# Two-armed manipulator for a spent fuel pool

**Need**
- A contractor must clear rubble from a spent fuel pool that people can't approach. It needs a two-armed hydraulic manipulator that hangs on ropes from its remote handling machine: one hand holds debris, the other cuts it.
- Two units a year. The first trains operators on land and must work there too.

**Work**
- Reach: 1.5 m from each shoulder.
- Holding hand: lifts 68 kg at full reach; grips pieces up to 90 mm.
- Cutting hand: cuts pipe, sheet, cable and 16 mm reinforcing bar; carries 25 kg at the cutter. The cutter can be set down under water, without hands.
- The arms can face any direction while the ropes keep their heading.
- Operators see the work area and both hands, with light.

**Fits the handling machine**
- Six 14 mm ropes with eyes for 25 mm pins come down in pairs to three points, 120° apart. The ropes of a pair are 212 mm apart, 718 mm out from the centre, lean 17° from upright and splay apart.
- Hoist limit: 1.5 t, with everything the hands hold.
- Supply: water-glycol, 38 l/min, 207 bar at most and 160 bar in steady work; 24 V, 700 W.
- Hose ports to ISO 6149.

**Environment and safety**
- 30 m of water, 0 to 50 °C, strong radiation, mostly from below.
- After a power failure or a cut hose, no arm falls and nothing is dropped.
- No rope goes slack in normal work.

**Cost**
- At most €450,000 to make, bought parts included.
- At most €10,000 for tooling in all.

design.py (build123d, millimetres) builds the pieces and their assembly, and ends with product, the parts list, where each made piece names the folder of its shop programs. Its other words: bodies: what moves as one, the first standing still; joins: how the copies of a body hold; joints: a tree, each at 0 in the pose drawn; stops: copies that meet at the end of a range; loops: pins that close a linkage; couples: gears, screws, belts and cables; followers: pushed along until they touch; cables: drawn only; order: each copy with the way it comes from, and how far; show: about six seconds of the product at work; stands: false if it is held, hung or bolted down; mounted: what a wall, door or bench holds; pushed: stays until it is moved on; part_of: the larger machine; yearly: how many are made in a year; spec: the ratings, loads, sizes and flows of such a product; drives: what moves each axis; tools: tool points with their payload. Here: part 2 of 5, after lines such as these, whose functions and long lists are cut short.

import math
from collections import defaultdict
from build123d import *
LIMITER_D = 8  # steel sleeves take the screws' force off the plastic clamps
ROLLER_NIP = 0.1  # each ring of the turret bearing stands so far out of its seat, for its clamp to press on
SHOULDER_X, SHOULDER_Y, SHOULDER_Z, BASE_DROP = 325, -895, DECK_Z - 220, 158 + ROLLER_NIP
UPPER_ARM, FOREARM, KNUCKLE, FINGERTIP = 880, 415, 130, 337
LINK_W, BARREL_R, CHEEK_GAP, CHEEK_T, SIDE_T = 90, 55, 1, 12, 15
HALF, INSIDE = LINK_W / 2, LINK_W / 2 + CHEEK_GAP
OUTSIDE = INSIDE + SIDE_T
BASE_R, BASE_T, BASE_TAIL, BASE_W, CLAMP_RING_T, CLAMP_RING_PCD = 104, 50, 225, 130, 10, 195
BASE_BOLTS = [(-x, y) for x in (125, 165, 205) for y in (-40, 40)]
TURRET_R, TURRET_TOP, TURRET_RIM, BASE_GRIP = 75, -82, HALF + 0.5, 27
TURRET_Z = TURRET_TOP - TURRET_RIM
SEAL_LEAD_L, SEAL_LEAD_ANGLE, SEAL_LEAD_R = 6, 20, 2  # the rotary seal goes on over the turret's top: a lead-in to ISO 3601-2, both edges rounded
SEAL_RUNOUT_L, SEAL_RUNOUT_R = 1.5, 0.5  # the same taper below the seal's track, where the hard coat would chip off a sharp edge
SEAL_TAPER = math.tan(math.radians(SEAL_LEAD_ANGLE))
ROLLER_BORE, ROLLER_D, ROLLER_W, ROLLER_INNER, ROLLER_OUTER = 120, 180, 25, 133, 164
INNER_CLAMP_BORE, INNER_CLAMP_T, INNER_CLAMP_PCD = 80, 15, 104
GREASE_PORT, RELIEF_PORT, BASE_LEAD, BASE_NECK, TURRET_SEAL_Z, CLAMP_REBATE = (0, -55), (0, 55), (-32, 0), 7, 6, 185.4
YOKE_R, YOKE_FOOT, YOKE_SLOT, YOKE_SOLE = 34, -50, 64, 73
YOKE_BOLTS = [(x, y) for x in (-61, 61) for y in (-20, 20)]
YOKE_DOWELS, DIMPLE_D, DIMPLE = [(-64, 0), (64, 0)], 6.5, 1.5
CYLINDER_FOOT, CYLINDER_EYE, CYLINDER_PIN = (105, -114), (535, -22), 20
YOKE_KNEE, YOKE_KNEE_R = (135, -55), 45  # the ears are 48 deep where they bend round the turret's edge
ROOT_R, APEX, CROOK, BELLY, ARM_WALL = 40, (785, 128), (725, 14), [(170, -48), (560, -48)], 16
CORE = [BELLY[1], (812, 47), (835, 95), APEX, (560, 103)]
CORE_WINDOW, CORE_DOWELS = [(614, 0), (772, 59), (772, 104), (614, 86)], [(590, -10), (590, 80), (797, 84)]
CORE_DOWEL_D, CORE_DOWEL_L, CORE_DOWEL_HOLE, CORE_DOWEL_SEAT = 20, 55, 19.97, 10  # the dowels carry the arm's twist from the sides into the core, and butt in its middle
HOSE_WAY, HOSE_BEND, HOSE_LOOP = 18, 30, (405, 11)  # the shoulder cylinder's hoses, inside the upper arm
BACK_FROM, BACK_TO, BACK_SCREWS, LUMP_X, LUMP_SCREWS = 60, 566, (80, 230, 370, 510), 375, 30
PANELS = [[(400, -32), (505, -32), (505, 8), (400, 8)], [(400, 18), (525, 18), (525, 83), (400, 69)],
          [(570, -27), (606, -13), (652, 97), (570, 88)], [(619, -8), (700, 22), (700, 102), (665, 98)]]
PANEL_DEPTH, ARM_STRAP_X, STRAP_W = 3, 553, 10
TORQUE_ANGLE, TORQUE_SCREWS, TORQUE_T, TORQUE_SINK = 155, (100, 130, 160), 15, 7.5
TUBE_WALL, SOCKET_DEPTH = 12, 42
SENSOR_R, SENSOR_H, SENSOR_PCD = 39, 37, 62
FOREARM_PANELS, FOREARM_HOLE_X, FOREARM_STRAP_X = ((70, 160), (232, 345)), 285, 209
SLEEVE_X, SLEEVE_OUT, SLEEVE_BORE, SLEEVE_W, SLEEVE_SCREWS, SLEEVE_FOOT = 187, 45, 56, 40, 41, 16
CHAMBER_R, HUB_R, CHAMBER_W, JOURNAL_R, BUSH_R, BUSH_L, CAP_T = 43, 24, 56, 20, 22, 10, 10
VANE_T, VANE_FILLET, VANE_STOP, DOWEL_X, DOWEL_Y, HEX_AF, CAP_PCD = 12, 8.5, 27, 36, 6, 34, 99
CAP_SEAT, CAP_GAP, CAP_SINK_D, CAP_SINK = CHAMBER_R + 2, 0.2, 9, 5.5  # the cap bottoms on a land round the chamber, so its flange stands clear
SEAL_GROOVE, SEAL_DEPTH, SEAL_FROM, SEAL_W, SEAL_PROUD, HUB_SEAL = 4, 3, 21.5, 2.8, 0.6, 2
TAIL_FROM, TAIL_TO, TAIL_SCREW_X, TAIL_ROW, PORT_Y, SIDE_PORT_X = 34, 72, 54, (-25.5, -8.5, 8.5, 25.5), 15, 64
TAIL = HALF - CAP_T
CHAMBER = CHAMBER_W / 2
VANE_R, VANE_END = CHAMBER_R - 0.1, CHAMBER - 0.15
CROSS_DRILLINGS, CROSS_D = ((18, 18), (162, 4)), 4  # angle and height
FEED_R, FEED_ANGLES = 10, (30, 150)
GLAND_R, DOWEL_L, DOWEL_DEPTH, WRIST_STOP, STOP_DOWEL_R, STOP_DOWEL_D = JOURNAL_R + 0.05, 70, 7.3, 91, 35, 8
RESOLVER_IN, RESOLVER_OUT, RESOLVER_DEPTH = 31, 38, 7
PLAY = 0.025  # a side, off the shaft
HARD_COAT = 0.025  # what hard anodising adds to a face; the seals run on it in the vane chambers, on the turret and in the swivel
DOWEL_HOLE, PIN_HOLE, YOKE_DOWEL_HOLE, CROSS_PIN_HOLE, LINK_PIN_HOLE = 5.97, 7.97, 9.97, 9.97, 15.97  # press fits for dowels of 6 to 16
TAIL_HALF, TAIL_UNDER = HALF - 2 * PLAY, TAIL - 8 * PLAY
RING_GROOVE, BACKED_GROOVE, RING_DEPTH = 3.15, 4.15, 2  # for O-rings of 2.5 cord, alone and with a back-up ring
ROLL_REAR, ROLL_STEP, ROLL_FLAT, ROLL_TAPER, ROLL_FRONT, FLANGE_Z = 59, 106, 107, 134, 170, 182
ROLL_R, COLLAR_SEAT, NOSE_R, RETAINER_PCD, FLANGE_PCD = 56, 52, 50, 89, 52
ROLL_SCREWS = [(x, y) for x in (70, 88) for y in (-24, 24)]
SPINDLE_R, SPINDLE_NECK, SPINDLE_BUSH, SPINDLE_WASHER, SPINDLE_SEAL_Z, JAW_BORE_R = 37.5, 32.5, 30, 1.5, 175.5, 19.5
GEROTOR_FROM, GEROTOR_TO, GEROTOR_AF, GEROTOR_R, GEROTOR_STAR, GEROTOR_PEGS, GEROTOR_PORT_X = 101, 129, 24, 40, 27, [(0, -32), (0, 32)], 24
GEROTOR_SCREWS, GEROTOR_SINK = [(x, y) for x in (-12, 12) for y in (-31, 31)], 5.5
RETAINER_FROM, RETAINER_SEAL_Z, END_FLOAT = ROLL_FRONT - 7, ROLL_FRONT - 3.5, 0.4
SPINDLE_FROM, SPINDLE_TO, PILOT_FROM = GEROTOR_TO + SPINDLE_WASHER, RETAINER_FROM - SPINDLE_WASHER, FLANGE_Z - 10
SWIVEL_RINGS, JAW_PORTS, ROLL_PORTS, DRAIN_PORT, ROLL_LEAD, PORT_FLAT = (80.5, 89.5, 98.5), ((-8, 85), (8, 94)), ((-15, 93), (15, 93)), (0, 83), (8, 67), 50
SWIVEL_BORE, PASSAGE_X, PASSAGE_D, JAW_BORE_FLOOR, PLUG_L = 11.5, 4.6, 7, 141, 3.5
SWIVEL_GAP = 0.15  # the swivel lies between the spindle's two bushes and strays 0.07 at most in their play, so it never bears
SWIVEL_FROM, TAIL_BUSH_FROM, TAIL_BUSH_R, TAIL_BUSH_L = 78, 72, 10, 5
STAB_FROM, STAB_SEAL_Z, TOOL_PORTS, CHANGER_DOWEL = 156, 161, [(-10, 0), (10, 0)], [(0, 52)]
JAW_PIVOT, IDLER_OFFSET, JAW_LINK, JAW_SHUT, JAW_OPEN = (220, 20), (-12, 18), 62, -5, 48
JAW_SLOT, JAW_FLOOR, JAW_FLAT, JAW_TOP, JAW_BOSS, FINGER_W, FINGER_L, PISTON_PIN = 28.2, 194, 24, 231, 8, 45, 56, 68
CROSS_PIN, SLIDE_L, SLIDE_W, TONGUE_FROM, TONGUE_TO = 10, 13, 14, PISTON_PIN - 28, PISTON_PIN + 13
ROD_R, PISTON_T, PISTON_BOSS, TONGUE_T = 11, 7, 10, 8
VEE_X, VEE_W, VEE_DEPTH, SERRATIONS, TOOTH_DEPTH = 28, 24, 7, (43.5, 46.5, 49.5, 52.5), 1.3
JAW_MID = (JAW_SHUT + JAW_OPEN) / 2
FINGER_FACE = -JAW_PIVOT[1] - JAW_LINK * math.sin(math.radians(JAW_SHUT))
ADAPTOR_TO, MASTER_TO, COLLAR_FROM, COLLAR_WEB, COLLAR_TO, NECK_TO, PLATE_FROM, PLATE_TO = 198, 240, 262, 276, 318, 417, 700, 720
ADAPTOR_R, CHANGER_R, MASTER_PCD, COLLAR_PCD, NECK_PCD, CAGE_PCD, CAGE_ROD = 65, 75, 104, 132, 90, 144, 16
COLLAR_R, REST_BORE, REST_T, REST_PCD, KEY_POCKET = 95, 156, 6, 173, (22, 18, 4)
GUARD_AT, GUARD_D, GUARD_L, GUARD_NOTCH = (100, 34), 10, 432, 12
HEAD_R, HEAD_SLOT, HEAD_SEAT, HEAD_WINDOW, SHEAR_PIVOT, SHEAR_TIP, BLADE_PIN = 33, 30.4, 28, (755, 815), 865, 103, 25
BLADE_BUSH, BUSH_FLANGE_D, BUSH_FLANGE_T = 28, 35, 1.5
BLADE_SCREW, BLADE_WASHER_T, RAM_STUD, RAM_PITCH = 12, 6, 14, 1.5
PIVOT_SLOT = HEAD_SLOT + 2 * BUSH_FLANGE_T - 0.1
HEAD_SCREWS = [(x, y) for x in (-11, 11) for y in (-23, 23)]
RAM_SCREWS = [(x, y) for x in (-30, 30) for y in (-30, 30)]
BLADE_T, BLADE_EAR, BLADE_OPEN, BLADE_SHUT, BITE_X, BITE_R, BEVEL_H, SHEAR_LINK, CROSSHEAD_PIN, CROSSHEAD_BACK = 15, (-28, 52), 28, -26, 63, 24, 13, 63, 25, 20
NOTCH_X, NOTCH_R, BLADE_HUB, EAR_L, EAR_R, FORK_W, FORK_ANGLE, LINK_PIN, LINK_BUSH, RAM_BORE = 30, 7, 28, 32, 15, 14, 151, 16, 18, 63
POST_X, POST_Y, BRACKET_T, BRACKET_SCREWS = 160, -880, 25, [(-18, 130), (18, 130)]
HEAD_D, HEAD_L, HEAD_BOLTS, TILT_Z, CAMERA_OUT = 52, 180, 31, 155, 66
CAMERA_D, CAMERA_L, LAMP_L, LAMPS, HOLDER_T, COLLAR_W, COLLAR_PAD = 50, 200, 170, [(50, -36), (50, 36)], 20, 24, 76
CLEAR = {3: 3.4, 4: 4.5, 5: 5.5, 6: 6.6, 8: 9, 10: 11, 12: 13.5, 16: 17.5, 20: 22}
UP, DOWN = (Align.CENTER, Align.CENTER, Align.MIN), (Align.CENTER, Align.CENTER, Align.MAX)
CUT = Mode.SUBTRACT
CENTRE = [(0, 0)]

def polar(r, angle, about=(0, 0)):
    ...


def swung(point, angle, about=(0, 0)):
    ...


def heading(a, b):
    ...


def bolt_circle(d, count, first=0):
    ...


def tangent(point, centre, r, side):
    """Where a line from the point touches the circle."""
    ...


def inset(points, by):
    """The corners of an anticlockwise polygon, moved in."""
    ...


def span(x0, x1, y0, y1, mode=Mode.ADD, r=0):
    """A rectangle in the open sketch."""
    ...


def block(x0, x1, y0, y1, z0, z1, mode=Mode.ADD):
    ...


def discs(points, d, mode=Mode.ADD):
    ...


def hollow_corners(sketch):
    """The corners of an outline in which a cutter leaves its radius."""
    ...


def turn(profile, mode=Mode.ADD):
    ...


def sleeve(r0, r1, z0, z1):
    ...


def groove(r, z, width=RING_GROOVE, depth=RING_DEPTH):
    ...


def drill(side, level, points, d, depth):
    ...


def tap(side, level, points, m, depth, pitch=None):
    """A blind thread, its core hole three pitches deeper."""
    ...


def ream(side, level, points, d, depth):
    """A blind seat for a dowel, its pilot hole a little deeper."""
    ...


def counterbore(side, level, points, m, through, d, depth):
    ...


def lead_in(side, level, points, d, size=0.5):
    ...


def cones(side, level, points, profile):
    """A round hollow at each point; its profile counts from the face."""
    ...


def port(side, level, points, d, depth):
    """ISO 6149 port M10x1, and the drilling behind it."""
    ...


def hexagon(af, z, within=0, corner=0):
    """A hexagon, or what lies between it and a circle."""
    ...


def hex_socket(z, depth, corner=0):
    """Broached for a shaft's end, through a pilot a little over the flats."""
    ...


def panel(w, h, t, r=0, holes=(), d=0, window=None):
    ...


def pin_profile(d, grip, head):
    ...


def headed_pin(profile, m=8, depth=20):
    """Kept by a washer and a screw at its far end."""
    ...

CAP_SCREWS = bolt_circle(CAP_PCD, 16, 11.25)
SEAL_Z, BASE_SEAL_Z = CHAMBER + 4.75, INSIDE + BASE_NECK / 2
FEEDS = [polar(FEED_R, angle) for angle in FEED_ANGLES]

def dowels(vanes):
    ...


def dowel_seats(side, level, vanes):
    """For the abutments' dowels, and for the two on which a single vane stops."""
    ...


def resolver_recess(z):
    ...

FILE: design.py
def actuator_housing(vanes, side_ports=False):
    with BuildPart() as housing:
        with BuildSketch(Plane.XY.offset(-TAIL_UNDER)):
            Circle(BARREL_R)
            span(0, TAIL_FROM, -BARREL_R, BARREL_R)
            span(0, TAIL_TO, -TAIL_HALF, TAIL_HALF)
        extrude(amount=TAIL + TAIL_UNDER)
        with BuildSketch():
            Circle(BARREL_R)
        extrude(amount=-HALF)
        drill("+Z", TAIL, CENTRE, 2 * CHAMBER_R, TAIL + CHAMBER)  # its edge stays sharp; the seals go in through a tapered sleeve that stands in the cap's seat
        drill("+Z", TAIL, CENTRE, 2 * CAP_SEAT, TAIL - CHAMBER)
        lead_in("+Z", TAIL, CENTRE, 2 * CAP_SEAT, 1)
        drill("+Z", -CHAMBER, CENTRE, 2 * HUB_R, HUB_SEAL)
        drill("-Z", -HALF, CENTRE, 2 * GLAND_R, HALF)
        lead_in("+Z", -CHAMBER - HUB_SEAL, CENTRE, 2 * GLAND_R)
        drill("-Z", -HALF, CENTRE, 2 * BUSH_R, BUSH_L)
        lead_in("-Z", -HALF, CENTRE, 2 * BUSH_R)
        dowel_seats("+Z", -CHAMBER, vanes)
        tap("+Z", TAIL, CAP_SCREWS, 5, 13)
        resolver_recess(-HALF)
        block(RESOLVER_OUT - 2, TAIL_TO, -3, 3, -HALF, RESOLVER_DEPTH - HALF, CUT)  # way for the resolver's lead
        with BuildSketch(Plane.XY.offset(-HALF)):
            span(CHAMBER_R + 1, TAIL_TO + 5, -3, 3, r=2.9)
        extrude(amount=CAP_T + 4, mode=CUT)
        for side, s in (("+Y", 1), ("-Y", -1)):
            tap(side, s * TAIL_HALF, [(TAIL_SCREW_X, z) for z in TAIL_ROW], 8, 17)
        ends = [(-PORT_Y, 0), (PORT_Y, 0)]
        if side_ports:
            drill("+X", TAIL_TO, ends, 4, TAIL_TO - TAIL_FROM)
            port("-Z", -TAIL_UNDER, [(SIDE_PORT_X, y) for y, _ in ends], 4, TAIL + 2)
        else:
            port("+X", TAIL_TO, ends, 4, TAIL_TO - TAIL_FROM)
    return housing.part


def make_elbow_housing():
    return actuator_housing(2)


def make_wrist_pitch_housing():
    return actuator_housing(1)


def make_wrist_yaw_housing():
    return actuator_housing(1, side_ports=True)


def shaft_profile(low, high):
    r, hub = JOURNAL_R - PLAY, VANE_END
    in_base = groove(r, BASE_SEAL_Z) * (high == TURRET_END)
    return [(0, -low), (r - 1, -low), (r, 1 - low), *groove(r, -SEAL_Z, BACKED_GROOVE), (r, -hub), (VANE_R, -hub), (VANE_R, hub), (r, hub),
            *groove(r, SEAL_Z, BACKED_GROOVE), *in_base, (r, high - 1), (r - 1, high), (0, high)]


ELBOW_END, WRIST_END, TURRET_END = OUTSIDE + TORQUE_T, HALF + CHEEK_T, BASE_T + BASE_DROP + TURRET_Z


def round_vane(s, width, mode):
    """The seal, or its groove, along a vane's tip and down both its ends to the hub seals."""
    tip, end = VANE_R + SEAL_PROUD, VANE_END + SEAL_PROUD
    block(s * (VANE_R - SEAL_DEPTH), s * tip, -width / 2, width / 2, -end, end, mode)
    with BuildSketch(Plane.YZ.offset(s * SEAL_FROM)) as legs:
        for z in (-1, 1):
            with Locations((0, z * end)):
                SlotOverall(2 * (SEAL_DEPTH + SEAL_PROUD), width, rotation=90)
        Rectangle(2 * width, 2 * end, mode=Mode.INTERSECT)
    extrude(legs.sketch, s * (tip - SEAL_FROM), mode=mode)


def round_abutment(width, proud, mode):
    """The seal, or its groove, right round an abutment."""
    with BuildSketch(Plane.XZ) as loop:
        span(HUB_R - proud, CHAMBER_R + proud, -CHAMBER - proud, CHAMBER + proud)
        span(HUB_R + SEAL_DEPTH, CHAMBER_R - SEAL_DEPTH, SEAL_DEPTH - CHAMBER, CHAMBER - SEAL_DEPTH, CUT)
    extrude(loop.sketch, width / 2, both=True, mode=mode)


def vane_shaft(vanes, low, high, flats_from):
    """In one piece with its vanes, each of which bears 17 kN at 160 bar."""
    with BuildPart() as shaft:
        turn(shaft_profile(low, high))
        with BuildSketch(mode=Mode.PRIVATE) as rotor:
            Circle(HUB_R)
            span(-(vanes - 1) * CHAMBER_R, CHAMBER_R, -VANE_T / 2, VANE_T / 2)
            fillet(hollow_corners(rotor.sketch_local), VANE_FILLET)
        extrude(rotor.sketch, high + low, both=True, mode=Mode.INTERSECT)
        for s in (1, -1)[:vanes]:
            round_vane(s, SEAL_GROOVE, CUT)
        extrude(hexagon(HEX_AF - 2 * PLAY, flats_from, HUB_R, 0 if low == high else FEED_ANGLES[0]), high, mode=CUT)  # ports lie toward its corners
        if vanes == 2:  # drillings join the chambers that lie opposite
            for angle, z in CROSS_DRILLINGS:
                with Locations(Pos(0, 0, z) * Rot(0, 0, angle) * Rot(0, 90, 0)):
                    Cylinder(CROSS_D / 2, 2 * CHAMBER_R, mode=CUT)
        if low == high:
            extrude(hexagon(HEX_AF - 2 * PLAY, -flats_from, HUB_R), -low, mode=CUT)
            tap("+Z", high, CENTRE, 8, 19)
            tap("-Z", -low, CENTRE, 8, 19)
        else:
            for feed, (_, z) in zip(FEEDS, CROSS_DRILLINGS):
                port("+Z", high, [feed], 7, high - z + 2)
    return shaft.part


def make_elbow_shaft():
    return vane_shaft(2, ELBOW_END, ELBOW_END, OUTSIDE)


def make_wrist_shaft():
    return vane_shaft(1, WRIST_END, WRIST_END, INSIDE)


def make_turret_shaft():
    return vane_shaft(2, HALF - 1, TURRET_END, INSIDE + BASE_NECK)


def make_abutment():
    with BuildPart() as abutment:
        with BuildSketch() as outline:
            flank = [swung((r, -VANE_T / 2), VANE_STOP) for r in (HUB_R - 6, CHAMBER_R + 10)]
            Polygon(*[(x, -y) for x, y in flank], *flank[::-1], align=None)
            Circle(VANE_R, mode=Mode.INTERSECT)
            Circle(HUB_R + 0.1, mode=CUT)
            fillet([v for v in outline.vertices() if v.X < HUB_R and abs(v.Y) > 1], VANE_FILLET)
        extrude(amount=VANE_END, both=True)
        round_abutment(SEAL_GROOVE, 1, CUT)
        drill("+Z", CHAMBER, dowels(1), DOWEL_HOLE, CHAMBER_W)
    return abutment.part


# ---------------------------------------------------------------- shoulder
ROLLER_SEAT, ROLLER_DEPTH, REBATE_DEPTH = ROLLER_D + 0.06, ROLLER_W - ROLLER_NIP, 1.6 - ROLLER_NIP
BASE_FLOOR, ROLLER_TOP = BASE_DROP + TURRET_Z - INSIDE, ROLLER_NIP - BASE_DROP - TURRET_Z
TURRET_FOOT, TURRET_STEP = ROLLER_TOP - ROLLER_DEPTH, ROLLER_TOP + 2
# Rings sunk round the base's hub, by inner and outer diameter and floor: for the resolver, the bearing, the relief of its inner ring, and that ring's clamp
BASE_RINGS = [(2 * RESOLVER_IN - 0.2, ROLLER_SEAT, BASE_FLOOR - RESOLVER_DEPTH), (INNER_CLAMP_BORE - 3, ROLLER_SEAT, -ROLLER_DEPTH),
              (INNER_CLAMP_BORE - 3, ROLLER_OUTER, -ROLLER_DEPTH - 1), (INNER_CLAMP_BORE - 3, ROLLER_INNER + 3, -ROLLER_DEPTH - INNER_CLAMP_T - 1.5)]
CLAMP_RING_SCREWS, INNER_CLAMP_SCREWS = bolt_circle(CLAMP_RING_PCD, 18, 10), bolt_circle(INNER_CLAMP_PCD, 18)
TURRET_PROFILE = [(BUSH_R + 0.5, -HALF), (INNER_CLAMP_BORE / 2, -HALF), (INNER_CLAMP_BORE / 2, TURRET_FOOT), (ROLLER_BORE / 2 - 0.5, TURRET_FOOT), (ROLLER_BORE / 2, TURRET_FOOT + 0.5),
                  (ROLLER_BORE / 2, ROLLER_TOP), (ROLLER_INNER / 2, ROLLER_TOP), (ROLLER_INNER / 2, TURRET_STEP),
                  (TURRET_R - SEAL_RUNOUT_L * SEAL_TAPER, TURRET_STEP, SEAL_RUNOUT_R), (TURRET_R, TURRET_STEP + SEAL_RUNOUT_L, SEAL_RUNOUT_R),
                  (TURRET_R, TURRET_RIM - SEAL_LEAD_L, SEAL_LEAD_R), (TURRET_R - SEAL_LEAD_L * SEAL_TAPER, TURRET_RIM, SEAL_LEAD_R),
                  (BARREL_R + 0.2, TURRET_RIM), (BARREL_R + 0.2, TAIL), (CAP_SEAT + 1, TAIL), (CAP_SEAT, TAIL - 1), (CAP_SEAT, CHAMBER), (CHAMBER_R, CHAMBER), (CHAMBER_R, -CHAMBER),
                  (HUB_R, -CHAMBER), (HUB_R, -CHAMBER - HUB_SEAL), (GLAND_R + 0.5, -CHAMBER - HUB_SEAL), (GLAND_R, -CHAMBER - HUB_SEAL - 0.5),
                  (GLAND_R, BUSH_L - HALF), (BUSH_R, BUSH_L - HALF), (BUSH_R, 0.5 - HALF)]
CLAMP_RING_BORE, TURRET_SEAL_R = TURRET_R + 0.3, TURRET_R + 3
CLAMP_RING_PROFILE = [(ROLLER_OUTER / 2, 0), (BASE_R, 0), (BASE_R, CLAMP_RING_T), (CLAMP_RING_BORE, CLAMP_RING_T), (CLAMP_RING_BORE, 1.5), (ROLLER_OUTER / 2, 1.5)]
SHOULDER_PIN_PROFILE = [(0, 1 - OUTSIDE), (JOURNAL_R - 1, 1 - OUTSIDE), (JOURNAL_R - PLAY, 2 - OUTSIDE), (JOURNAL_R - PLAY, OUTSIDE - 2), (JOURNAL_R - 1, OUTSIDE - 1),
                        (7, OUTSIDE - 1), (6 - PLAY, OUTSIDE), (6 - PLAY, OUTSIDE + 10.5), (5.5, OUTSIDE + 11), (0, OUTSIDE + 11)]
FOOT_PIN_PROFILE = [(0, -HALF), (9, -HALF), (10 - PLAY, 1 - HALF), (10 - PLAY, HALF - 1), (9, HALF), (0, HALF)]
EYE_PIN_PROFILE = pin_profile(CYLINDER_PIN, 2 * OUTSIDE + 0.3, 28)
SENSOR_CAP_PROFILE = [(18.55, 0.5), (19, 0), (SENSOR_R, 0), (SENSOR_R, SENSOR_H - 3), (SENSOR_R - 3, SENSOR_H), (2.5, SENSOR_H), (2.5, SENSOR_H - 8), (15, SENSOR_H - 8), (15, 10), (18.55, 10)]
SENSOR_SCREWS = bolt_circle(SENSOR_PCD, 3)


def make_arm_base():
    with BuildPart() as base:
        with BuildSketch() as outline:
            Circle(BASE_R)
            span(-BASE_TAIL, 0, -BASE_W / 2, BASE_W / 2, r=10)
            fillet(hollow_corners(outline.sketch_local), 20)
        extrude(amount=-BASE_T)
        drill("+Z", 0, CENTRE, ROLLER_SEAT, -BASE_FLOOR)
        drill("+Z", 0, CENTRE, CLAMP_REBATE, REBATE_DEPTH)
        lead_in("+Z", -REBATE_DEPTH, CENTRE, ROLLER_SEAT, 0.3)
        for inner, outer, floor in BASE_RINGS:
            turn(sleeve(inner / 2, outer / 2, floor, BASE_FLOOR), CUT)
        port("-Z", -BASE_T, [GREASE_PORT, RELIEF_PORT, BASE_LEAD], 5, BASE_T)
        drill("+Z", BASE_FLOOR, CENTRE, 2 * GLAND_R, BASE_NECK + 0.5)
        lead_in("+Z", BASE_FLOOR, CENTRE, 2 * GLAND_R, 1)
        hex_socket(-BASE_T, BASE_T, FEED_ANGLES[0])  # the shaft is bedded here in retaining compound, which takes up its play
        tap("+Z", 0, CLAMP_RING_SCREWS, 8, 18)
        counterbore("-Z", -BASE_T, BASE_BOLTS, 16, BASE_T, 26, BASE_T - BASE_GRIP)
    return base.part


def make_bearing_clamp():
    with BuildPart() as clamp:
        turn(CLAMP_RING_PROFILE)
        turn(sleeve(TURRET_R, TURRET_SEAL_R, TURRET_SEAL_Z - BACKED_GROOVE / 2, TURRET_SEAL_Z + BACKED_GROOVE / 2), CUT)  # a closed groove for the seal
        drill("-Z", 0, CLAMP_RING_SCREWS, CLEAR[8], CLAMP_RING_T)
    return clamp.part


def make_inner_bearing_clamp():
    """Its own 18 screws keep the arm in the bearing: 5 kN on the worst in rated use and 21 kN at the cylinder's stall, of 33 kN at yield."""
    with BuildPart() as clamp:
        turn(sleeve(INNER_CLAMP_BORE / 2, ROLLER_INNER / 2, 0, INNER_CLAMP_T))
        counterbore("+Z", INNER_CLAMP_T, INNER_CLAMP_SCREWS, 8, INNER_CLAMP_T, 14, 8)
    return clamp.part


def make_turret():
    """Closed below, where the bearing is clamped. The cap is sunk in its top, clear of the yoke, and bears pressure only."""
    with BuildPart() as turret:
        turn(TURRET_PROFILE)
        dowel_seats("+Z", -CHAMBER, 2)
        tap("+Z", TAIL, CAP_SCREWS, 5, 13)
        ream("+Z", TURRET_RIM, YOKE_DOWELS, YOKE_DOWEL_HOLE, 12)
        tap("+Z", TURRET_RIM, YOKE_BOLTS, 12, 26)
        tap("-Z", TURRET_FOOT, INNER_CLAMP_SCREWS, 8, 20)
    return turret.part


def make_shoulder_yoke():
    """Seen from the side: X forward, Y up, the shoulder axis along Z."""
    with BuildPart() as yoke:
        with BuildSketch() as outline:
            chin = CYLINDER_FOOT[0] - 23
            front = [tangent(YOKE_KNEE, CYLINDER_FOOT, 23, -1), YOKE_KNEE, tangent(YOKE_KNEE, (0, 0), YOKE_R, 1)]
            Polygon((-YOKE_R, 0), (-YOKE_R, YOKE_FOOT), (-YOKE_SOLE, YOKE_FOOT), (-YOKE_SOLE, TURRET_TOP), (chin, TURRET_TOP), (chin, CYLINDER_FOOT[1]), *front, align=None)
            fillet(outline.vertices().sort_by_distance((chin, TURRET_TOP, 0))[0], 10.5)
            fillet(outline.vertices().sort_by_distance((*YOKE_KNEE, 0))[0], YOKE_KNEE_R)
            Circle(YOKE_R)
            discs([CYLINDER_FOOT], 46)
        extrude(amount=HALF, both=True)
        for start, level in ((YOKE_R, YOKE_FOOT), (YOKE_SOLE, -150)):
            with BuildSketch(Plane.XZ.offset(-level)):
                span(start, 200, -YOKE_SLOT / 2, YOKE_SLOT / 2, r=10.5)
            extrude(amount=-200, mode=CUT)
        drill("+Z", HALF, CENTRE, 2 * JOURNAL_R, LINK_W)
        drill("+Z", HALF, [CYLINDER_FOOT], CYLINDER_PIN, LINK_W)
        drill("-Y", TURRET_TOP, YOKE_BOLTS, CLEAR[12], YOKE_FOOT - TURRET_TOP)
        drill("-Y", TURRET_TOP, YOKE_DOWELS, 10.1, 13)
        drill("+Y", YOKE_R, CENTRE, 6, YOKE_R)
        drill("-Y", CYLINDER_FOOT[1] - 23, [(CYLINDER_FOOT[0], FOOT_SET)], 6, 23)
    return yoke.part


FOOT_SET = (HALF + YOKE_SLOT / 2) / 2


def make_shoulder_pin():
    with BuildPart() as pin:
        turn(SHOULDER_PIN_PROFILE)
        drill("+Y", JOURNAL_R, CENTRE, DIMPLE_D, DIMPLE)
    return pin.part


def make_cylinder_foot_pin():
    with BuildPart() as pin:
        turn(FOOT_PIN_PROFILE)
        drill("-Y", -CYLINDER_PIN / 2, [(0, FOOT_SET)], DIMPLE_D, DIMPLE)
    return pin.part


def make_cylinder_eye_pin():
    return headed_pin(EYE_PIN_PROFILE)


def make_sensor_cap():
    with BuildPart() as cap:
        turn(SENSOR_CAP_PROFILE)
        counterbore("+Z", SENSOR_H, SENSOR_SCREWS, 5, SENSOR_H, 9.5, 7)
    return cap.part


# ---------------------------------------------------------------- upper arm, forearm and knuckle
ROOT_TOP = tangent(APEX, (0, 0), ROOT_R, 1)
BACK_SLOPE = heading(ROOT_TOP, APEX)
CORE_SCREWS = inset([(x + 12 * (x == BELLY[1][0]), y + (4.5 if y < 0 else 1.3) * (x == BELLY[1][0])) for x, y in CORE], ARM_WALL / 2)
SIDE_SCREWS = CORE_SCREWS + [swung((x, ROOT_R - ARM_WALL / 2), BACK_SLOPE) for x in BACK_SCREWS]

def make_upper_arm_right_side():
    elbow = (UPPER_ARM, 0)
    with BuildPart() as side:
        with BuildSketch():
            Polygon(tangent(BELLY[0], (0, 0), ROOT_R, -1), *BELLY, CROOK, tangent(CROOK, elbow, BARREL_R, 1), tangent(APEX, elbow, BARREL_R, -1), APEX, ROOT_TOP, align=None)
            Circle(ROOT_R)
            discs([elbow], 2 * BARREL_R)
            discs([elbow], 2 * JOURNAL_R, CUT)
        extrude(amount=SIDE_T)
        with BuildSketch(Plane.XY.offset(SIDE_T)) as panels:
            for corners in PANELS:
                Polygon(*corners, align=None)
            fillet(panels.vertices(), 7)
        extrude(amount=-PANEL_DEPTH, mode=CUT)
        drill("-Z", 0, CENTRE, 2 * BUSH_R, SIDE_T)
        lead_in("-Z", 0, CENTRE, 2 * BUSH_R)
        lead_in("-Z", 0, [elbow], 2 * JOURNAL_R)
        drill("-Z", 0, [CYLINDER_EYE], CYLINDER_PIN, SIDE_T)
        drill("-Z", 0, CORE_DOWELS, CORE_DOWEL_D + 0.1, CORE_DOWEL_SEAT)
        drill("-Z", 0, SENSOR_SCREWS, 5, SIDE_T)
        drill("-Z", 0, [polar(r, TORQUE_ANGLE, elbow) for r in TORQUE_SCREWS], 8, SIDE_T)
        counterbore("+Z", SIDE_T, SIDE_SCREWS, 6, SIDE_T, 11.5, 3.5)
    return side.part


def make_upper_arm_left_side():
    right = make_upper_arm_right_side()
    with BuildPart() as side:
        mirror(right, about=Plane.XZ)
    return side.part


def make_upper_arm_core():
    with BuildPart() as core:
        with BuildSketch():
            Polygon(*CORE, align=None)
        extrude(amount=INSIDE, both=True)
        with BuildSketch() as window:
            Polygon(*CORE_WINDOW, align=None)
            fillet(window.vertices(), 16)
        extrude(amount=INSIDE, both=True, mode=CUT)
        tap("+Z", INSIDE, CORE_SCREWS, 6, 16)
        tap("-Z", -INSIDE, CORE_SCREWS, 6, 16)
        drill("+Z", INSIDE, CORE_DOWELS, CORE_DOWEL_HOLE, 2 * INSIDE)
    return core.part


def make_upper_arm_back():
    with BuildPart() as back:
        block(BACK_FROM, BACK_TO, -INSIDE, INSIDE, -ARM_WALL, 0)
        with BuildSketch(Plane.XY.offset(-ARM_WALL)):
            span(BACK_FROM + 15, LUMP_X - 45, -22, 22, r=8.5)
            span(LUMP_X + 45, BACK_TO - 15, -22, 22, r=8.5)
            with Locations(*[(LUMP_X - LUMP_SCREWS, s * PORT_Y) for s in (-1, 1)]):  # room for the hoses' bends when the arm is down
                SlotCenterToCenter(2 * LUMP_SCREWS, HOSE_WAY)
        extrude(amount=10, mode=CUT)
        for side, s in (("+Y", 1), ("-Y", -1)):
            tap(side, s * INSIDE, [(x, -ARM_WALL / 2) for x in BACK_SCREWS], 6, 16)
        drill("+Z", 0, [(LUMP_X + s * LUMP_SCREWS, 0) for s in (-1, 1)], 6, ARM_WALL)
        drill("+Z", 0, [(LUMP_X, s * PORT_Y) for s in (-1, 1)], HOSE_WAY, ARM_WALL)  # for the cylinder's hoses
    return back.part


def make_torque_arm():
    with BuildPart() as arm:
        with BuildSketch() as outline:
            Circle(36)
            span(0, TORQUE_SCREWS[-1] + 16, -17, 17, r=12)
            fillet(hollow_corners(outline.sketch_local), 30)
        extrude(amount=TORQUE_T)
        hex_socket(0, TORQUE_T)
        counterbore("+Z", TORQUE_T, [(x, 0) for x in TORQUE_SCREWS], 8, TORQUE_T, 15, TORQUE_SINK)
    return arm.part


TUBE_SCREWS = [(x, y) for x in (TAIL_SCREW_X, FOREARM - TAIL_SCREW_X) for y in TAIL_ROW]


def make_forearm_tube():
    with BuildPart() as tube:
        with BuildSketch(Plane.YZ.offset(TAIL_FROM)):
            RectangleRounded(LINK_W, 2 * BARREL_R, 4)
            Rectangle(LINK_W - 2 * TUBE_WALL, 2 * (BARREL_R - TUBE_WALL), mode=CUT)
        extrude(amount=FOREARM - 2 * TAIL_FROM)
        for x in (TAIL_FROM, FOREARM - TAIL_FROM - SOCKET_DEPTH):  # milled sockets for the actuators' tails, relieved in their corners
            with BuildSketch(Plane.YZ.offset(x)):
                Rectangle(2 * TAIL, LINK_W)
                discs([(u * (TAIL - 3), v * (HALF - 3)) for u in (-1, 1) for v in (-1, 1)], 11)
            extrude(amount=SOCKET_DEPTH, mode=CUT)
        drill("+Y", HALF, [(0, 0), (FOREARM, 0)], 2 * BARREL_R + 1, LINK_W)
        for sign, s in (("+", 1), ("-", -1)):
            counterbore(sign + "Z", s * BARREL_R, TUBE_SCREWS, 8, CAP_T, 15, 4.5)
            with BuildSketch(Plane.XZ.offset(s * HALF)):
                for x0, x1 in FOREARM_PANELS:
                    span(x0, x1, -38, 38, r=10)
            extrude(amount=2, both=True, mode=CUT)
        with BuildSketch(Plane.XY.offset(BARREL_R)):
            for s in (-1, 1):
                span(TAIL_TO - 4, FOREARM - TAIL_TO + 4, s * 3, s * 35, r=8.5)
        extrude(amount=-1.5, mode=CUT)
        drill("+Y", HALF, [(FOREARM_HOLE_X, 0)], 44, TUBE_WALL)
        tap("+Y", HALF, [(SLEEVE_X, s * SLEEVE_SCREWS) for s in (-1, 1)], 6, 11)
    return tube.part


def make_sleeve_clamp():
    with BuildPart() as clamp:
        with BuildSketch() as outline:
            span(0, SLEEVE_FOOT, -SLEEVE_SCREWS - 8, SLEEVE_SCREWS + 8)
            span(0, SLEEVE_OUT, -30, 30)
            discs([(SLEEVE_OUT, 0)], SLEEVE_BORE + 14)
            fillet(hollow_corners(outline.sketch_local), 5.2)
            discs([(SLEEVE_OUT, 0)], SLEEVE_BORE, CUT)
        extrude(amount=SLEEVE_W / 2, both=True)
        drill("-X", 0, [(s * SLEEVE_SCREWS, 0) for s in (-1, 1)], LIMITER_D + 0.1, SLEEVE_FOOT)
    return clamp.part


PITCH_CHEEK_SCREWS = [(KNUCKLE - TAIL_SCREW_X, y) for y in TAIL_ROW]


def cheek(r, length, width, screws):
    """Its inner face lies on z = 0, relieved where it passes the barrel; a keyhole rib stands round the shaft, and its far end butts on a shoulder."""
    with BuildPart() as plate:
        with BuildSketch():
            upper = [(length, width / 2), (ROLL_REAR, width / 2), tangent((ROLL_REAR, width / 2), (0, 0), r, 1)]
            Polygon(*[(x, -y) for x, y in upper[::-1]], *upper, align=None)
            Circle(r)
        extrude(amount=CHEEK_T)
        block(-r, BARREL_R + 3, -r, r, 0, CHEEK_GAP, CUT)
        with BuildSketch(Plane.XY.offset(CHEEK_T)) as relief:
            span(-r - 20, BARREL_R, -r - 20, r + 20)
            Circle(30, mode=CUT)
            span(0, BARREL_R, -14, 14, CUT)
            fillet([v for v in relief.vertices() if abs(abs(v.Y) - 14) < 0.01], 6.5)
        extrude(amount=-2, mode=CUT)
        hex_socket(0, CHEEK_T)
        counterbore("+Z", CHEEK_T, screws, 8, CHEEK_T, 15, 4.5)
    return plate.part


def make_pitch_cheek():
    return cheek(46, KNUCKLE - TAIL_FROM, 76, PITCH_CHEEK_SCREWS)


def make_yaw_cheek():
    return cheek(42, ROLL_FLAT, 70, ROLL_SCREWS)


# ---------------------------------------------------------------- roll unit and jaws
ROLL_PROFILE = [(21, ROLL_REAR), (ROLL_R - 1, ROLL_REAR), (ROLL_R, ROLL_REAR + 1), (ROLL_R, ROLL_STEP), (COLLAR_SEAT - 2 * PLAY, ROLL_STEP), (COLLAR_SEAT - 2 * PLAY, ROLL_TAPER), (NOSE_R, ROLL_FRONT),
                (GEROTOR_R + 0.6, ROLL_FRONT), (GEROTOR_R, ROLL_FRONT - 1.2), (GEROTOR_R, GEROTOR_FROM), (SWIVEL_BORE + 0.5, GEROTOR_FROM), (SWIVEL_BORE, GEROTOR_FROM - 0.5),
                (SWIVEL_BORE, TAIL_BUSH_FROM), (18.55, TAIL_BUSH_FROM), (18.55, ROLL_REAR + 3), (21, ROLL_REAR + 3)]
SWIVEL_R, DRUM, DRUM_FROM, DRUM_TO = SWIVEL_BORE - SWIVEL_GAP, SPINDLE_R - PLAY, SPINDLE_FROM + END_FLOAT / 2, SPINDLE_TO - END_FLOAT / 2
TAIL_JOURNAL, STUB_FROM, STUB_TO = TAIL_BUSH_R - PLAY, ROLL_REAR + 3.5, TAIL_BUSH_FROM - 0.3
SWIVEL = sorted([groove(SWIVEL_R, z, 2.5, 1.6) for z in SWIVEL_RINGS] + [groove(SWIVEL_R, z, 3, 1) for _, z in JAW_PORTS], key=lambda g: g[0][1])
SPINDLE_PROFILE = [(0, STUB_FROM), (5.5, STUB_FROM), (6 - PLAY, STUB_FROM + 0.5), (6 - PLAY, STUB_TO), (TAIL_JOURNAL - 0.5, STUB_TO), (TAIL_JOURNAL, STUB_TO + 0.5), (TAIL_JOURNAL, SWIVEL_FROM),
                   (SWIVEL_R, SWIVEL_FROM), *[p for g in SWIVEL for p in g], (SWIVEL_R, GEROTOR_FROM + 0.5), (14, GEROTOR_FROM + 0.5), (14, DRUM_FROM),
                   (DRUM - 0.5, DRUM_FROM), (DRUM, DRUM_FROM + 0.5), (DRUM, DRUM_TO), (SPINDLE_NECK, DRUM_TO), (SPINDLE_NECK, FLANGE_Z - 1), (SPINDLE_NECK - 0.5, FLANGE_Z),
                   (JAW_BORE_R + 1, FLANGE_Z), (JAW_BORE_R, FLANGE_Z - 1), (JAW_BORE_R, JAW_BORE_FLOOR), (0, JAW_BORE_FLOOR)]
RETAINER_BORE, RETAINER_SPIGOT, RETAINER_TO, SPINDLE_SEAL_R = SPINDLE_NECK + 0.2, GEROTOR_R - PLAY - HARD_COAT, FLANGE_Z - 2, SPINDLE_NECK + 3
RETAINER_PROFILE = [(RETAINER_BORE, RETAINER_FROM), (RETAINER_SPIGOT - 0.5, RETAINER_FROM), (RETAINER_SPIGOT, RETAINER_FROM + 0.5), *groove(RETAINER_SPIGOT, RETAINER_SEAL_Z), (RETAINER_SPIGOT, ROLL_FRONT),
                    (NOSE_R, ROLL_FRONT), (NOSE_R, RETAINER_TO - 0.5), (NOSE_R - 0.5, RETAINER_TO), (RETAINER_BORE, RETAINER_TO)]
RETAINER_SCREWS, FLANGE_SCREWS, FLANGE_DOWELS = bolt_circle(RETAINER_PCD, 8), bolt_circle(FLANGE_PCD, 4), bolt_circle(FLANGE_PCD, 2, 135)
PILOT_R, PILOT_SEAL_Z = JAW_BORE_R - PLAY, PILOT_FROM + 5
PILOT = [(PILOT_R - 0.5, PILOT_FROM), (PILOT_R, PILOT_FROM + 0.5), *groove(PILOT_R, PILOT_SEAL_Z), (PILOT_R, FLANGE_Z)]
JAW_BODY_PROFILE = [(ROD_R + 3, PILOT_FROM), *PILOT, (40, FLANGE_Z), (52, FLANGE_Z + 16), (52, JAW_TOP - 15), (36, JAW_TOP), (ROD_R, JAW_TOP), (ROD_R, PILOT_FROM + 4), (ROD_R + 3, PILOT_FROM + 4)]
PISTON_PROFILE = [(0, 0), (PILOT_R - 0.5, 0), (PILOT_R, 0.5), *groove(PILOT_R, PISTON_T / 2), (PILOT_R, PISTON_T), (ROD_R + 6, PISTON_T), (ROD_R + 6, PISTON_BOSS), (ROD_R - PLAY, PISTON_BOSS),
                  (ROD_R - PLAY, TONGUE_TO - 1), (ROD_R - 1, TONGUE_TO), (0, TONGUE_TO)]
RETURN_ANGLE, RETURN_R, RETURN_D, RETURN_ZS = 45, 25, 5, (135, 170)  # the drillings to the rod side of the jaw piston
# x, diameter, mouth and the drill's point
PASSAGES = [(RETURN_R, RETURN_D, FLANGE_Z, RETURN_ZS[0] - 2.5), *[(s * PASSAGE_X, PASSAGE_D, JAW_BORE_FLOOR, z - 3.5) for s, (_, z) in zip((-1, 1), JAW_PORTS)]]
GEROTOR_PORTS, GEROTOR_DRAIN = [(GEROTOR_PORT_X, y) for y, _ in ROLL_PORTS], [(GEROTOR_PORT_X, DRAIN_PORT[0])]


def make_roll_housing():
    with BuildPart() as housing:
        turn(ROLL_PROFILE)
        for sign, s in (("+", 1), ("-", -1)):
            block(-ROLL_R, ROLL_R, s * HALF, s * ROLL_R, ROLL_REAR, ROLL_FLAT, CUT)
            block(s * PORT_FLAT, s * ROLL_R, -ROLL_R, ROLL_R, ROLL_REAR, ROLL_FLAT, CUT)
            tap(sign + "Y", s * HALF, [(x, z) for z, x in ROLL_SCREWS], 8, 14.5)
        port("-X", -PORT_FLAT, JAW_PORTS, 4, PORT_FLAT - 4)
        port("+X", PORT_FLAT, [*ROLL_PORTS, DRAIN_PORT], 4, PORT_FLAT - GEROTOR_PORT_X)
        drill("+Z", GEROTOR_FROM, GEROTOR_PORTS, 7, GEROTOR_FROM - ROLL_PORTS[0][1] + 2)
        drill("+Z", GEROTOR_FROM, GEROTOR_PORTS, 11.2, 1.2)  # for O-rings 8 x 1.5
        drill("+Z", GEROTOR_FROM, GEROTOR_DRAIN, 8, GEROTOR_FROM - DRAIN_PORT[1] + 2)
        drill("+Z", GEROTOR_FROM, GEROTOR_PEGS, 8, 8)
        drill("-X", -PORT_FLAT, [ROLL_LEAD], 4, 37)  # the resolver's lead
        tap("+Z", GEROTOR_FROM, GEROTOR_SCREWS, 5, 9)
        tap("+Z", ROLL_FRONT, RETAINER_SCREWS, 4, 10)
    return housing.part


def make_roll_spindle():
    with BuildPart() as spindle:
        turn(SPINDLE_PROFILE)
        extrude(hexagon(GEROTOR_AF - SWIVEL_GAP, GEROTOR_FROM, 15), GEROTOR_TO - GEROTOR_FROM, mode=CUT)
        tap("+Z", FLANGE_Z, bolt_circle(FLANGE_PCD, 4, RETURN_ANGLE), 8, 19)
        drill("+Z", FLANGE_Z, [swung(at, -RETURN_ANGLE) for at in FLANGE_DOWELS], 6.1, 9)
        for (_, z), side, s in zip(JAW_PORTS, ("-X", "+X"), (-1, 1)):
            drill(side, s * SWIVEL_BORE, [(0, z)], 2.5, 6)
        for x, d, mouth, tip in PASSAGES:
            cones("+Z", tip, [(x, 0)], [(0, 0), (d / 2, 0.3 * d), (d / 2, mouth - tip), (0, mouth - tip)])
        drill("+X", SPINDLE_R, [(0, RETURN_ZS[0])], 4, SPINDLE_R - 4)
        drill("+X", SPINDLE_NECK, [(0, RETURN_ZS[1])], 4, SPINDLE_NECK - 16)
    return spindle.part


def make_roll_retainer():
    """It seats on the housing and closes the motor's case with an O-ring; the end of its spigot sets the spindle's float."""
    with BuildPart() as retainer:
        turn(RETAINER_PROFILE)
        turn(sleeve(SPINDLE_NECK, SPINDLE_SEAL_R, SPINDLE_SEAL_Z - BACKED_GROOVE / 2, SPINDLE_SEAL_Z + BACKED_GROOVE / 2), CUT)  # a closed groove for the seal
        counterbore("+Z", RETAINER_TO, RETAINER_SCREWS, 4, RETAINER_TO - ROLL_FRONT, 8, RETAINER_TO - ROLL_FRONT - 3.5)
    return retainer.part


def cross_pin_z(angle):
    return JAW_PIVOT[0] + JAW_PIVOT[1] * math.tan(math.radians(angle - JAW_MID))


JAW_PINS = [(s * (JAW_PIVOT[1] + k * IDLER_OFFSET[1]), JAW_PIVOT[0] + k * IDLER_OFFSET[0]) for s in (-1, 1) for k in (0, 1)]


def make_jaw_body():
    with BuildPart() as body:
        turn(JAW_BODY_PROFILE)
        block(-JAW_SLOT / 2, JAW_SLOT / 2, -60, 60, JAW_FLOOR, JAW_TOP, CUT)
        for s in (-1, 1):
            block(s * JAW_FLAT, s * 60, -60, 60, JAW_FLOOR, JAW_TOP, CUT)
        counterbore("+Z", JAW_TOP, FLANGE_SCREWS, 8, JAW_TOP - FLANGE_Z, 14, JAW_TOP - FLANGE_Z - 8)
        ream("-Z", FLANGE_Z, FLANGE_DOWELS, DOWEL_HOLE, 8)
        drill("+X", JAW_FLAT, JAW_PINS, PIN_HOLE, 2 * JAW_FLAT)
        drill("+X", JAW_FLAT, [(0, round(cross_pin_z(0)))], CROSS_PIN + 1, 2 * JAW_FLAT)  # lets the cross pin in
    return body.part


def make_jaw_piston():
    """Every grip at 207 bar pulls 16.9 kN through the 92 mm2 beside its eye: 185 MPa, a fifth of yield."""
    with BuildPart() as piston:
        turn(PISTON_PROFILE)
        for s in (-1, 1):
            block(s * TONGUE_T / 2, s * ROD_R, -ROD_R, ROD_R, TONGUE_FROM, TONGUE_TO, CUT)
        drill("+X", TONGUE_T / 2, [(0, PISTON_PIN)], CROSS_PIN_HOLE, TONGUE_T)
    return piston.part


LINK_HALF, CRANK_FROM = JAW_SLOT / 2 - 0.1, 4.2
FORK_ROOT, FORK_ROOT_R, FORK_PRONG = 10, 5.5, [(28, 12.5), (13, 21), (0, 19)]  # from the pivot, along the slot and across it
SLIDE_T = LINK_HALF - CRANK_FROM


def make_jaw_crank():
    with BuildPart() as crank:
        with BuildSketch():
            with Locations((JAW_LINK / 2, 0)):
                SlotCenterToCenter(JAW_LINK, 2 * JAW_BOSS)
        extrude(amount=LINK_HALF, both=True)
        with BuildSketch(Plane.XY.offset(CRANK_FROM)) as arm:
            with Locations((JAW_LINK / 2, 0)):
                SlotCenterToCenter(JAW_LINK, 2 * JAW_BOSS)
            prong = [*FORK_PRONG, tangent(FORK_PRONG[-1], (0, 0), JAW_BOSS, 1)]
            Polygon(*[swung(p, -90 - JAW_MID) for p in [(x, -y) for x, y in prong[::-1]] + prong], align=None)
            fillet(hollow_corners(arm.sketch_local), 5.2)
            with Locations(polar(FORK_ROOT + 15, -90 - JAW_MID)):
                RectangleRounded(30, SLIDE_W + 0.1, FORK_ROOT_R, rotation=90 - JAW_MID, mode=CUT)
        extrude(amount=SLIDE_T)
        drill("+Z", LINK_HALF, [(0, 0), (JAW_LINK, 0)], 8.03, JAW_SLOT)
    return crank.part


def make_jaw_slide_block():
    """It turns on the cross pin and slides in the crank's fork, at 100 MPa when the jaws stall at 207 bar."""
    return panel(SLIDE_L, SLIDE_W, SLIDE_T, 2.2, CENTRE, CROSS_PIN + 0.03)


def plain_link(length, r, t, d):
    with BuildPart() as link:
        with BuildSketch():
            with Locations((length / 2, 0)):
                SlotCenterToCenter(length, 2 * r)
            discs([(0, 0), (length, 0)], d, CUT)
        extrude(amount=t / 2, both=True)
    return link.part


def make_jaw_idler():
    return plain_link(JAW_LINK, JAW_BOSS, 2 * LINK_HALF, 8.03)


def make_finger():
    """A vee cradles bars and pipes; teeth at the tip bite into plate."""
    with BuildPart() as finger:
        with BuildSketch() as outline:
            vee = [(VEE_X - VEE_W / 2, FINGER_FACE), (VEE_X, FINGER_FACE + VEE_DEPTH), (VEE_X + VEE_W / 2, FINGER_FACE)]
            Polygon((-6, -9), (12, FINGER_FACE), *vee, (FINGER_L, FINGER_FACE), (FINGER_L, -7), (16, 16), (-8, 28), (-18, 26), (-22, 16), align=None)
            fillet(hollow_corners(outline.sketch_local), 8.5)
            discs([(0, 0), IDLER_OFFSET], PIN_HOLE, CUT)
        extrude(amount=FINGER_W / 2, both=True)
        block(-30, 12, -30, 30, -JAW_SLOT / 2, JAW_SLOT / 2, CUT)
        with BuildSketch(Plane.XZ):
            span(FINGER_L - 20, FINGER_L + 20, -6, 6, r=5.5)
        extrude(amount=30, both=True, mode=CUT)
        with BuildSketch():
            with Locations(*[(x, FINGER_FACE) for x in SERRATIONS]):
                RegularPolygon(TOOTH_DEPTH, 4)
        extrude(amount=FINGER_W, both=True, mode=CUT)
    return finger.part


# ---------------------------------------------------------------- shear tool
ADAPTOR_PROFILE = [(0, STAB_FROM), (PILOT_R - 0.5, STAB_FROM), (PILOT_R, STAB_FROM + 0.5), *groove(PILOT_R, STAB_SEAL_Z), *groove(PILOT_R, RETURN_ZS[1]), *PILOT[2:],
                   (ADAPTOR_R, FLANGE_Z), (ADAPTOR_R, ADAPTOR_TO), (0, ADAPTOR_TO)]
REST_FROM, REST_BOLTS, KEY_POCKET_Z = COLLAR_TO - REST_T, bolt_circle(REST_PCD, 4, 45), COLLAR_FROM + 30
TOOL_COLLAR_PROFILE = [(30, COLLAR_FROM), (114, COLLAR_FROM), (114, COLLAR_FROM + 6), (COLLAR_R, COLLAR_FROM + 6), (COLLAR_R, REST_FROM), (REST_BORE / 2, REST_FROM), (REST_BORE / 2, COLLAR_WEB), (30, COLLAR_WEB)]
TOOL_NECK_PROFILE = [(36, COLLAR_WEB), (54, COLLAR_WEB), (54, NECK_TO - 12), (83, NECK_TO - 12), (83, NECK_TO), (36, NECK_TO)]
HEAD_PROFILE = [(13, PLATE_TO), (HEAD_R, PLATE_TO), (HEAD_R, SHEAR_PIVOT + 22), (HEAD_R - 5, SHEAR_PIVOT + 27), (0, SHEAR_PIVOT + 27), (0, PLATE_TO + 12), (13, PLATE_TO + 12)]
BLADE_PIN_PROFILE = pin_profile(BLADE_PIN, 2 * HEAD_SEAT, 31)  # its head and washer lie on the cheeks, so that a cut can't spread them
MASTER_SCREWS, COLLAR_SCREWS, NECK_SCREWS, CAGE = bolt_circle(MASTER_PCD, 4, 45), bolt_circle(COLLAR_PCD, 4), bolt_circle(NECK_PCD, 4, 45), bolt_circle(CAGE_PCD, 4, 45)
CAGE_HALF = CAGE[0][0] + CAGE_ROD / 2
GUARD_ENDS = [(GUARD_AT[0], s * GUARD_AT[1]) for s in (-1, 1)]


def make_tool_adaptor():
    """Its stab stands where the other arm has its jaw piston, and takes the spindle's two lines apart to the tool changer."""
    with BuildPart() as adaptor:
        turn(ADAPTOR_PROFILE)
        counterbore("+Z", ADAPTOR_TO, FLANGE_SCREWS, 8, ADAPTOR_TO - FLANGE_Z, 14, 8.1)
        drill("+Z", ADAPTOR_TO, MASTER_SCREWS, 8, ADAPTOR_TO - FLANGE_Z)
        drill("+Z", ADAPTOR_TO, TOOL_PORTS[:1], 5, ADAPTOR_TO - STAB_FROM)
        drill("+Z", ADAPTOR_TO, TOOL_PORTS[1:], 5, ADAPTOR_TO - RETURN_ZS[1] + 2)
        drill("+X", PILOT_R, [(0, RETURN_ZS[1])], 3, PILOT_R - TOOL_PORTS[1][0])
        drill("+Z", ADAPTOR_TO, TOOL_PORTS, 9.2, 1.2)  # for O-rings 6 x 1.5
        ream("-Z", FLANGE_Z, FLANGE_DOWELS, DOWEL_HOLE, 8)
        ream("+Z", ADAPTOR_TO, CHANGER_DOWEL, DOWEL_HOLE, 8)  # the changer goes on one way only
    return adaptor.part


def make_tool_collar():
    with BuildPart() as collar:
        turn(TOOL_COLLAR_PROFILE)
        counterbore("-Z", COLLAR_FROM, NECK_SCREWS, 8, COLLAR_WEB - COLLAR_FROM, 15, 5)
        drill("-Z", COLLAR_FROM, COLLAR_SCREWS, 8, COLLAR_WEB - COLLAR_FROM)
        drill("-Z", COLLAR_FROM, GUARD_ENDS, CLEAR[10], 6)
        tap("+Z", REST_FROM, REST_BOLTS, 8, 16)
        with BuildSketch(Plane.XZ.offset(COLLAR_R)):  # the tool stand's key enters here
            with Locations((0, KEY_POCKET_Z)):
                RectangleRounded(*KEY_POCKET[:2], 3.2)
        extrude(amount=-KEY_POCKET[2], mode=CUT)
    return collar.part


def make_tool_rest_ring():
    """The tool hangs on it in its stand."""
    with BuildPart() as rest:
        turn(sleeve(REST_BORE / 2, COLLAR_R - 1, REST_FROM, COLLAR_TO))
        drill("+Z", COLLAR_TO, REST_BOLTS, CLEAR[8], REST_T)
    return rest.part


def make_tool_neck():
    with BuildPart() as neck:
        turn(TOOL_NECK_PROFILE)
        tap("-Z", COLLAR_WEB, NECK_SCREWS, 8, 16)
        drill("+Z", NECK_TO, CAGE, CLEAR[8], 12)
    return neck.part


def make_cage_rod():
    with BuildPart() as rod:
        turn(sleeve(0, CAGE_ROD / 2, NECK_TO, PLATE_FROM))
        tap("-Z", NECK_TO, CENTRE, 8, 17)
        tap("+Z", PLATE_FROM, CENTRE, 8, 17)
    return rod.part


def make_hose_guard():
    with BuildPart() as guard:
        with BuildLine(Plane.YZ):
            Line((-GUARD_AT[1], 0), (-GUARD_AT[1], GUARD_L))
            ThreePointArc((-GUARD_AT[1], GUARD_L), (0, GUARD_L + GUARD_AT[1]), (GUARD_AT[1], GUARD_L))
            Line((GUARD_AT[1], GUARD_L), (GUARD_AT[1], 0))
        with BuildSketch():
            discs([(0, -GUARD_AT[1])], GUARD_D)
        sweep()
    return guard.part


def make_cage_plate():
    with BuildPart() as plate:
        with BuildSketch(Plane.XY.offset(PLATE_FROM)):
            RectangleRounded(126, 126, 12)
            span(0, GUARD_AT[0] + 12, -12, 12, r=3)
            Circle(13, mode=CUT)
        extrude(amount=PLATE_TO - PLATE_FROM)
        block(GUARD_AT[0] - GUARD_NOTCH / 2, GUARD_AT[0] + GUARD_NOTCH / 2, -20, 20, PLATE_TO - GUARD_NOTCH, PLATE_TO, CUT)  # holds the guard's bow
        counterbore("+Z", PLATE_TO, CAGE + RAM_SCREWS, 8, PLATE_TO - PLATE_FROM, 14, 8.5)
        counterbore("-Z", PLATE_FROM, HEAD_SCREWS, 8, PLATE_TO - PLATE_FROM, 14, 8.5)
    return plate.part


def make_shear_head():
    with BuildPart() as head:
        turn(HEAD_PROFILE)
        with BuildSketch(Plane.YZ):
            span(-HEAD_SLOT / 2, HEAD_SLOT / 2, PLATE_TO + 7, SHEAR_PIVOT + 50, r=6.5)
            span(-PIVOT_SLOT / 2, PIVOT_SLOT / 2, SHEAR_PIVOT - 26, SHEAR_PIVOT + 50, r=6.5)
        extrude(amount=HEAD_R, both=True, mode=CUT)
        with BuildSketch(Plane.XZ):
            span(-8, 8, *HEAD_WINDOW, r=5.5)
        extrude(amount=HEAD_R, both=True, mode=CUT)
        drill("+Y", HEAD_R, [(0, SHEAR_PIVOT)], BLADE_PIN, 2 * HEAD_R)
        for side, s in (("+Y", 1), ("-Y", -1)):
            drill(side, s * HEAD_R, [(0, SHEAR_PIVOT)], 32, HEAD_R - HEAD_SEAT)
        tap("-Z", PLATE_TO, HEAD_SCREWS, 8, 16)
    return head.part


def make_blade_pin():
    return headed_pin(BLADE_PIN_PROFILE, BLADE_SCREW, 17)


CROSSHEAD_WEB = CROSSHEAD_PIN - EAR_R - 0.5


def make_crosshead():
    with BuildPart() as crosshead:
        with BuildSketch():
            span(-CROSSHEAD_BACK, EAR_R, -CROSSHEAD_PIN - EAR_R, CROSSHEAD_PIN + EAR_R, r=10)
        extrude(amount=BLADE_T, both=True)
        for s in (-1, 1):
            block(-CROSSHEAD_BACK, EAR_R, s * CROSSHEAD_WEB, s * 60, -FORK_W / 2, FORK_W / 2, CUT)
        drill("+Z", BLADE_T, [(0, -CROSSHEAD_PIN), (0, CROSSHEAD_PIN)], LINK_PIN_HOLE, 2 * BLADE_T)
        tap("-X", -CROSSHEAD_BACK, CENTRE, RAM_STUD, 19, RAM_PITCH)
    return crosshead.part


def make_shear_link():
    return plain_link(SHEAR_LINK, EAR_R, FORK_W - 0.4, LINK_BUSH)


def make_shear_blade():
    """The hooks pass each other by 7 mm and give 25 kN, for pipe, sheet and cable. The notch at their root gives 52 kN after friction, and 67 kN at 207 bar: 13 mm rebar takes 51.
    The ear is a fork as wide as both blades, so that the link pushes in their middle plane on a pin held at both ends."""
    x, y = BLADE_EAR
    with BuildPart() as blade:
        with BuildSketch():
            hub, heel, lip, brow = (NOTCH_X - NOTCH_R - BLADE_HUB, 0), polar(EAR_R, 195, BLADE_EAR), NOTCH_R / 2, (BITE_X + 18, 50)
            Polygon(tangent(heel, hub, BLADE_HUB, 1), hub, (NOTCH_X, 0), (NOTCH_X, lip), (BITE_X, lip), (BITE_X, -4), (SHEAR_TIP - 4, -4), (SHEAR_TIP, 20), brow,
                    tangent(brow, (x + EAR_L, y), EAR_R, 1), BLADE_EAR, heel, align=None)
            discs([hub], 2 * BLADE_HUB)
            discs([(BITE_X, 0)], 2 * BITE_R, CUT)
            discs([(NOTCH_X, 0)], 2 * NOTCH_R, CUT)
        extrude(amount=BLADE_T)
        with BuildSketch():
            with Locations((x + EAR_L / 2, y)):
                SlotCenterToCenter(EAR_L, 2 * EAR_R)
        extrude(amount=BLADE_T, both=True)
        with Locations(Pos(x, y) * Rot(0, 0, FORK_ANGLE)):
            block(-EAR_R - 1, 60, -80, 80, -FORK_W / 2, FORK_W / 2, CUT)
        with Locations((BITE_X, 0, BLADE_T)):  # the bevel of the cutting edge
            Cone(BITE_R, BITE_R + BEVEL_H * math.tan(math.radians(30)), BEVEL_H, align=DOWN, mode=CUT)
        drill("-Z", 0, CENTRE, BLADE_BUSH, BLADE_T)
        drill("+Z", BLADE_T, [BLADE_EAR], LINK_PIN_HOLE, 2 * BLADE_T)
    return blade.part


# ---------------------------------------------------------------- camera mounts
HEAD_HOLES = [(0, -HEAD_BOLTS), (0, HEAD_BOLTS)]
HOLDER_R, HOLDER_HUB = CAMERA_D / 2 + 6, CAMERA_OUT - HEAD_D / 2 - 1


def make_camera_bracket():
    with BuildPart() as bracket:
        with BuildSketch() as outline:
            Circle(40)
            span(-32, 32, 0, 148, r=6)
            fillet(hollow_corners(outline.sketch_local), 12)
            Circle(10, mode=CUT)
        extrude(amount=BRACKET_T)
        tap("-Z", 0, HEAD_HOLES, 5, 12)
        counterbore("-Z", 0, BRACKET_SCREWS, 8, BRACKET_T, 14, 15)
    return bracket.part


def make_camera_collar():
    with BuildPart() as collar:
        with BuildSketch() as outline:
            Circle(COLLAR_SEAT + 8)
            span(0, COLLAR_PAD, -38, 38)
            fillet(hollow_corners(outline.sketch_local), 10)
            Circle(COLLAR_SEAT, mode=CUT)
        extrude(amount=COLLAR_W / 2, both=True)
        tap("+X", COLLAR_PAD, [(y, x) for x, y in HEAD_HOLES], 5, 12)
        drill("-X", -COLLAR_SEAT - 8, CENTRE, 6, 10)
    return collar.part


def make_cluster_yoke():
    """It slides over the camera's front, and carries the lamps."""
    with BuildPart() as plate:
        with BuildSketch() as outline:
            discs(CENTRE + LAMPS, 2 * HOLDER_R)
            Polygon((-10, -14), (LAMPS[0][0] - 10, LAMPS[0][1] - 14), (LAMPS[1][0] - 10, LAMPS[1][1] + 14), (-10, 14), align=None)
            span(LAMPS[0][0] - 12, LAMPS[0][0] + 18, LAMPS[0][1], LAMPS[1][1])
            fillet(hollow_corners(outline.sketch_local), 5.2)
            discs(CENTRE + LAMPS, CAMERA_D + 0.1, CUT)
        extrude(amount=HOLDER_T / 2, both=True)
        drill("+Y", HOLDER_R, CENTRE, 6, HOLDER_R)
        for x, y in LAMPS:
            drill("+X", x + HOLDER_R, [(y, 0)], 6, HOLDER_R)
    return plate.part
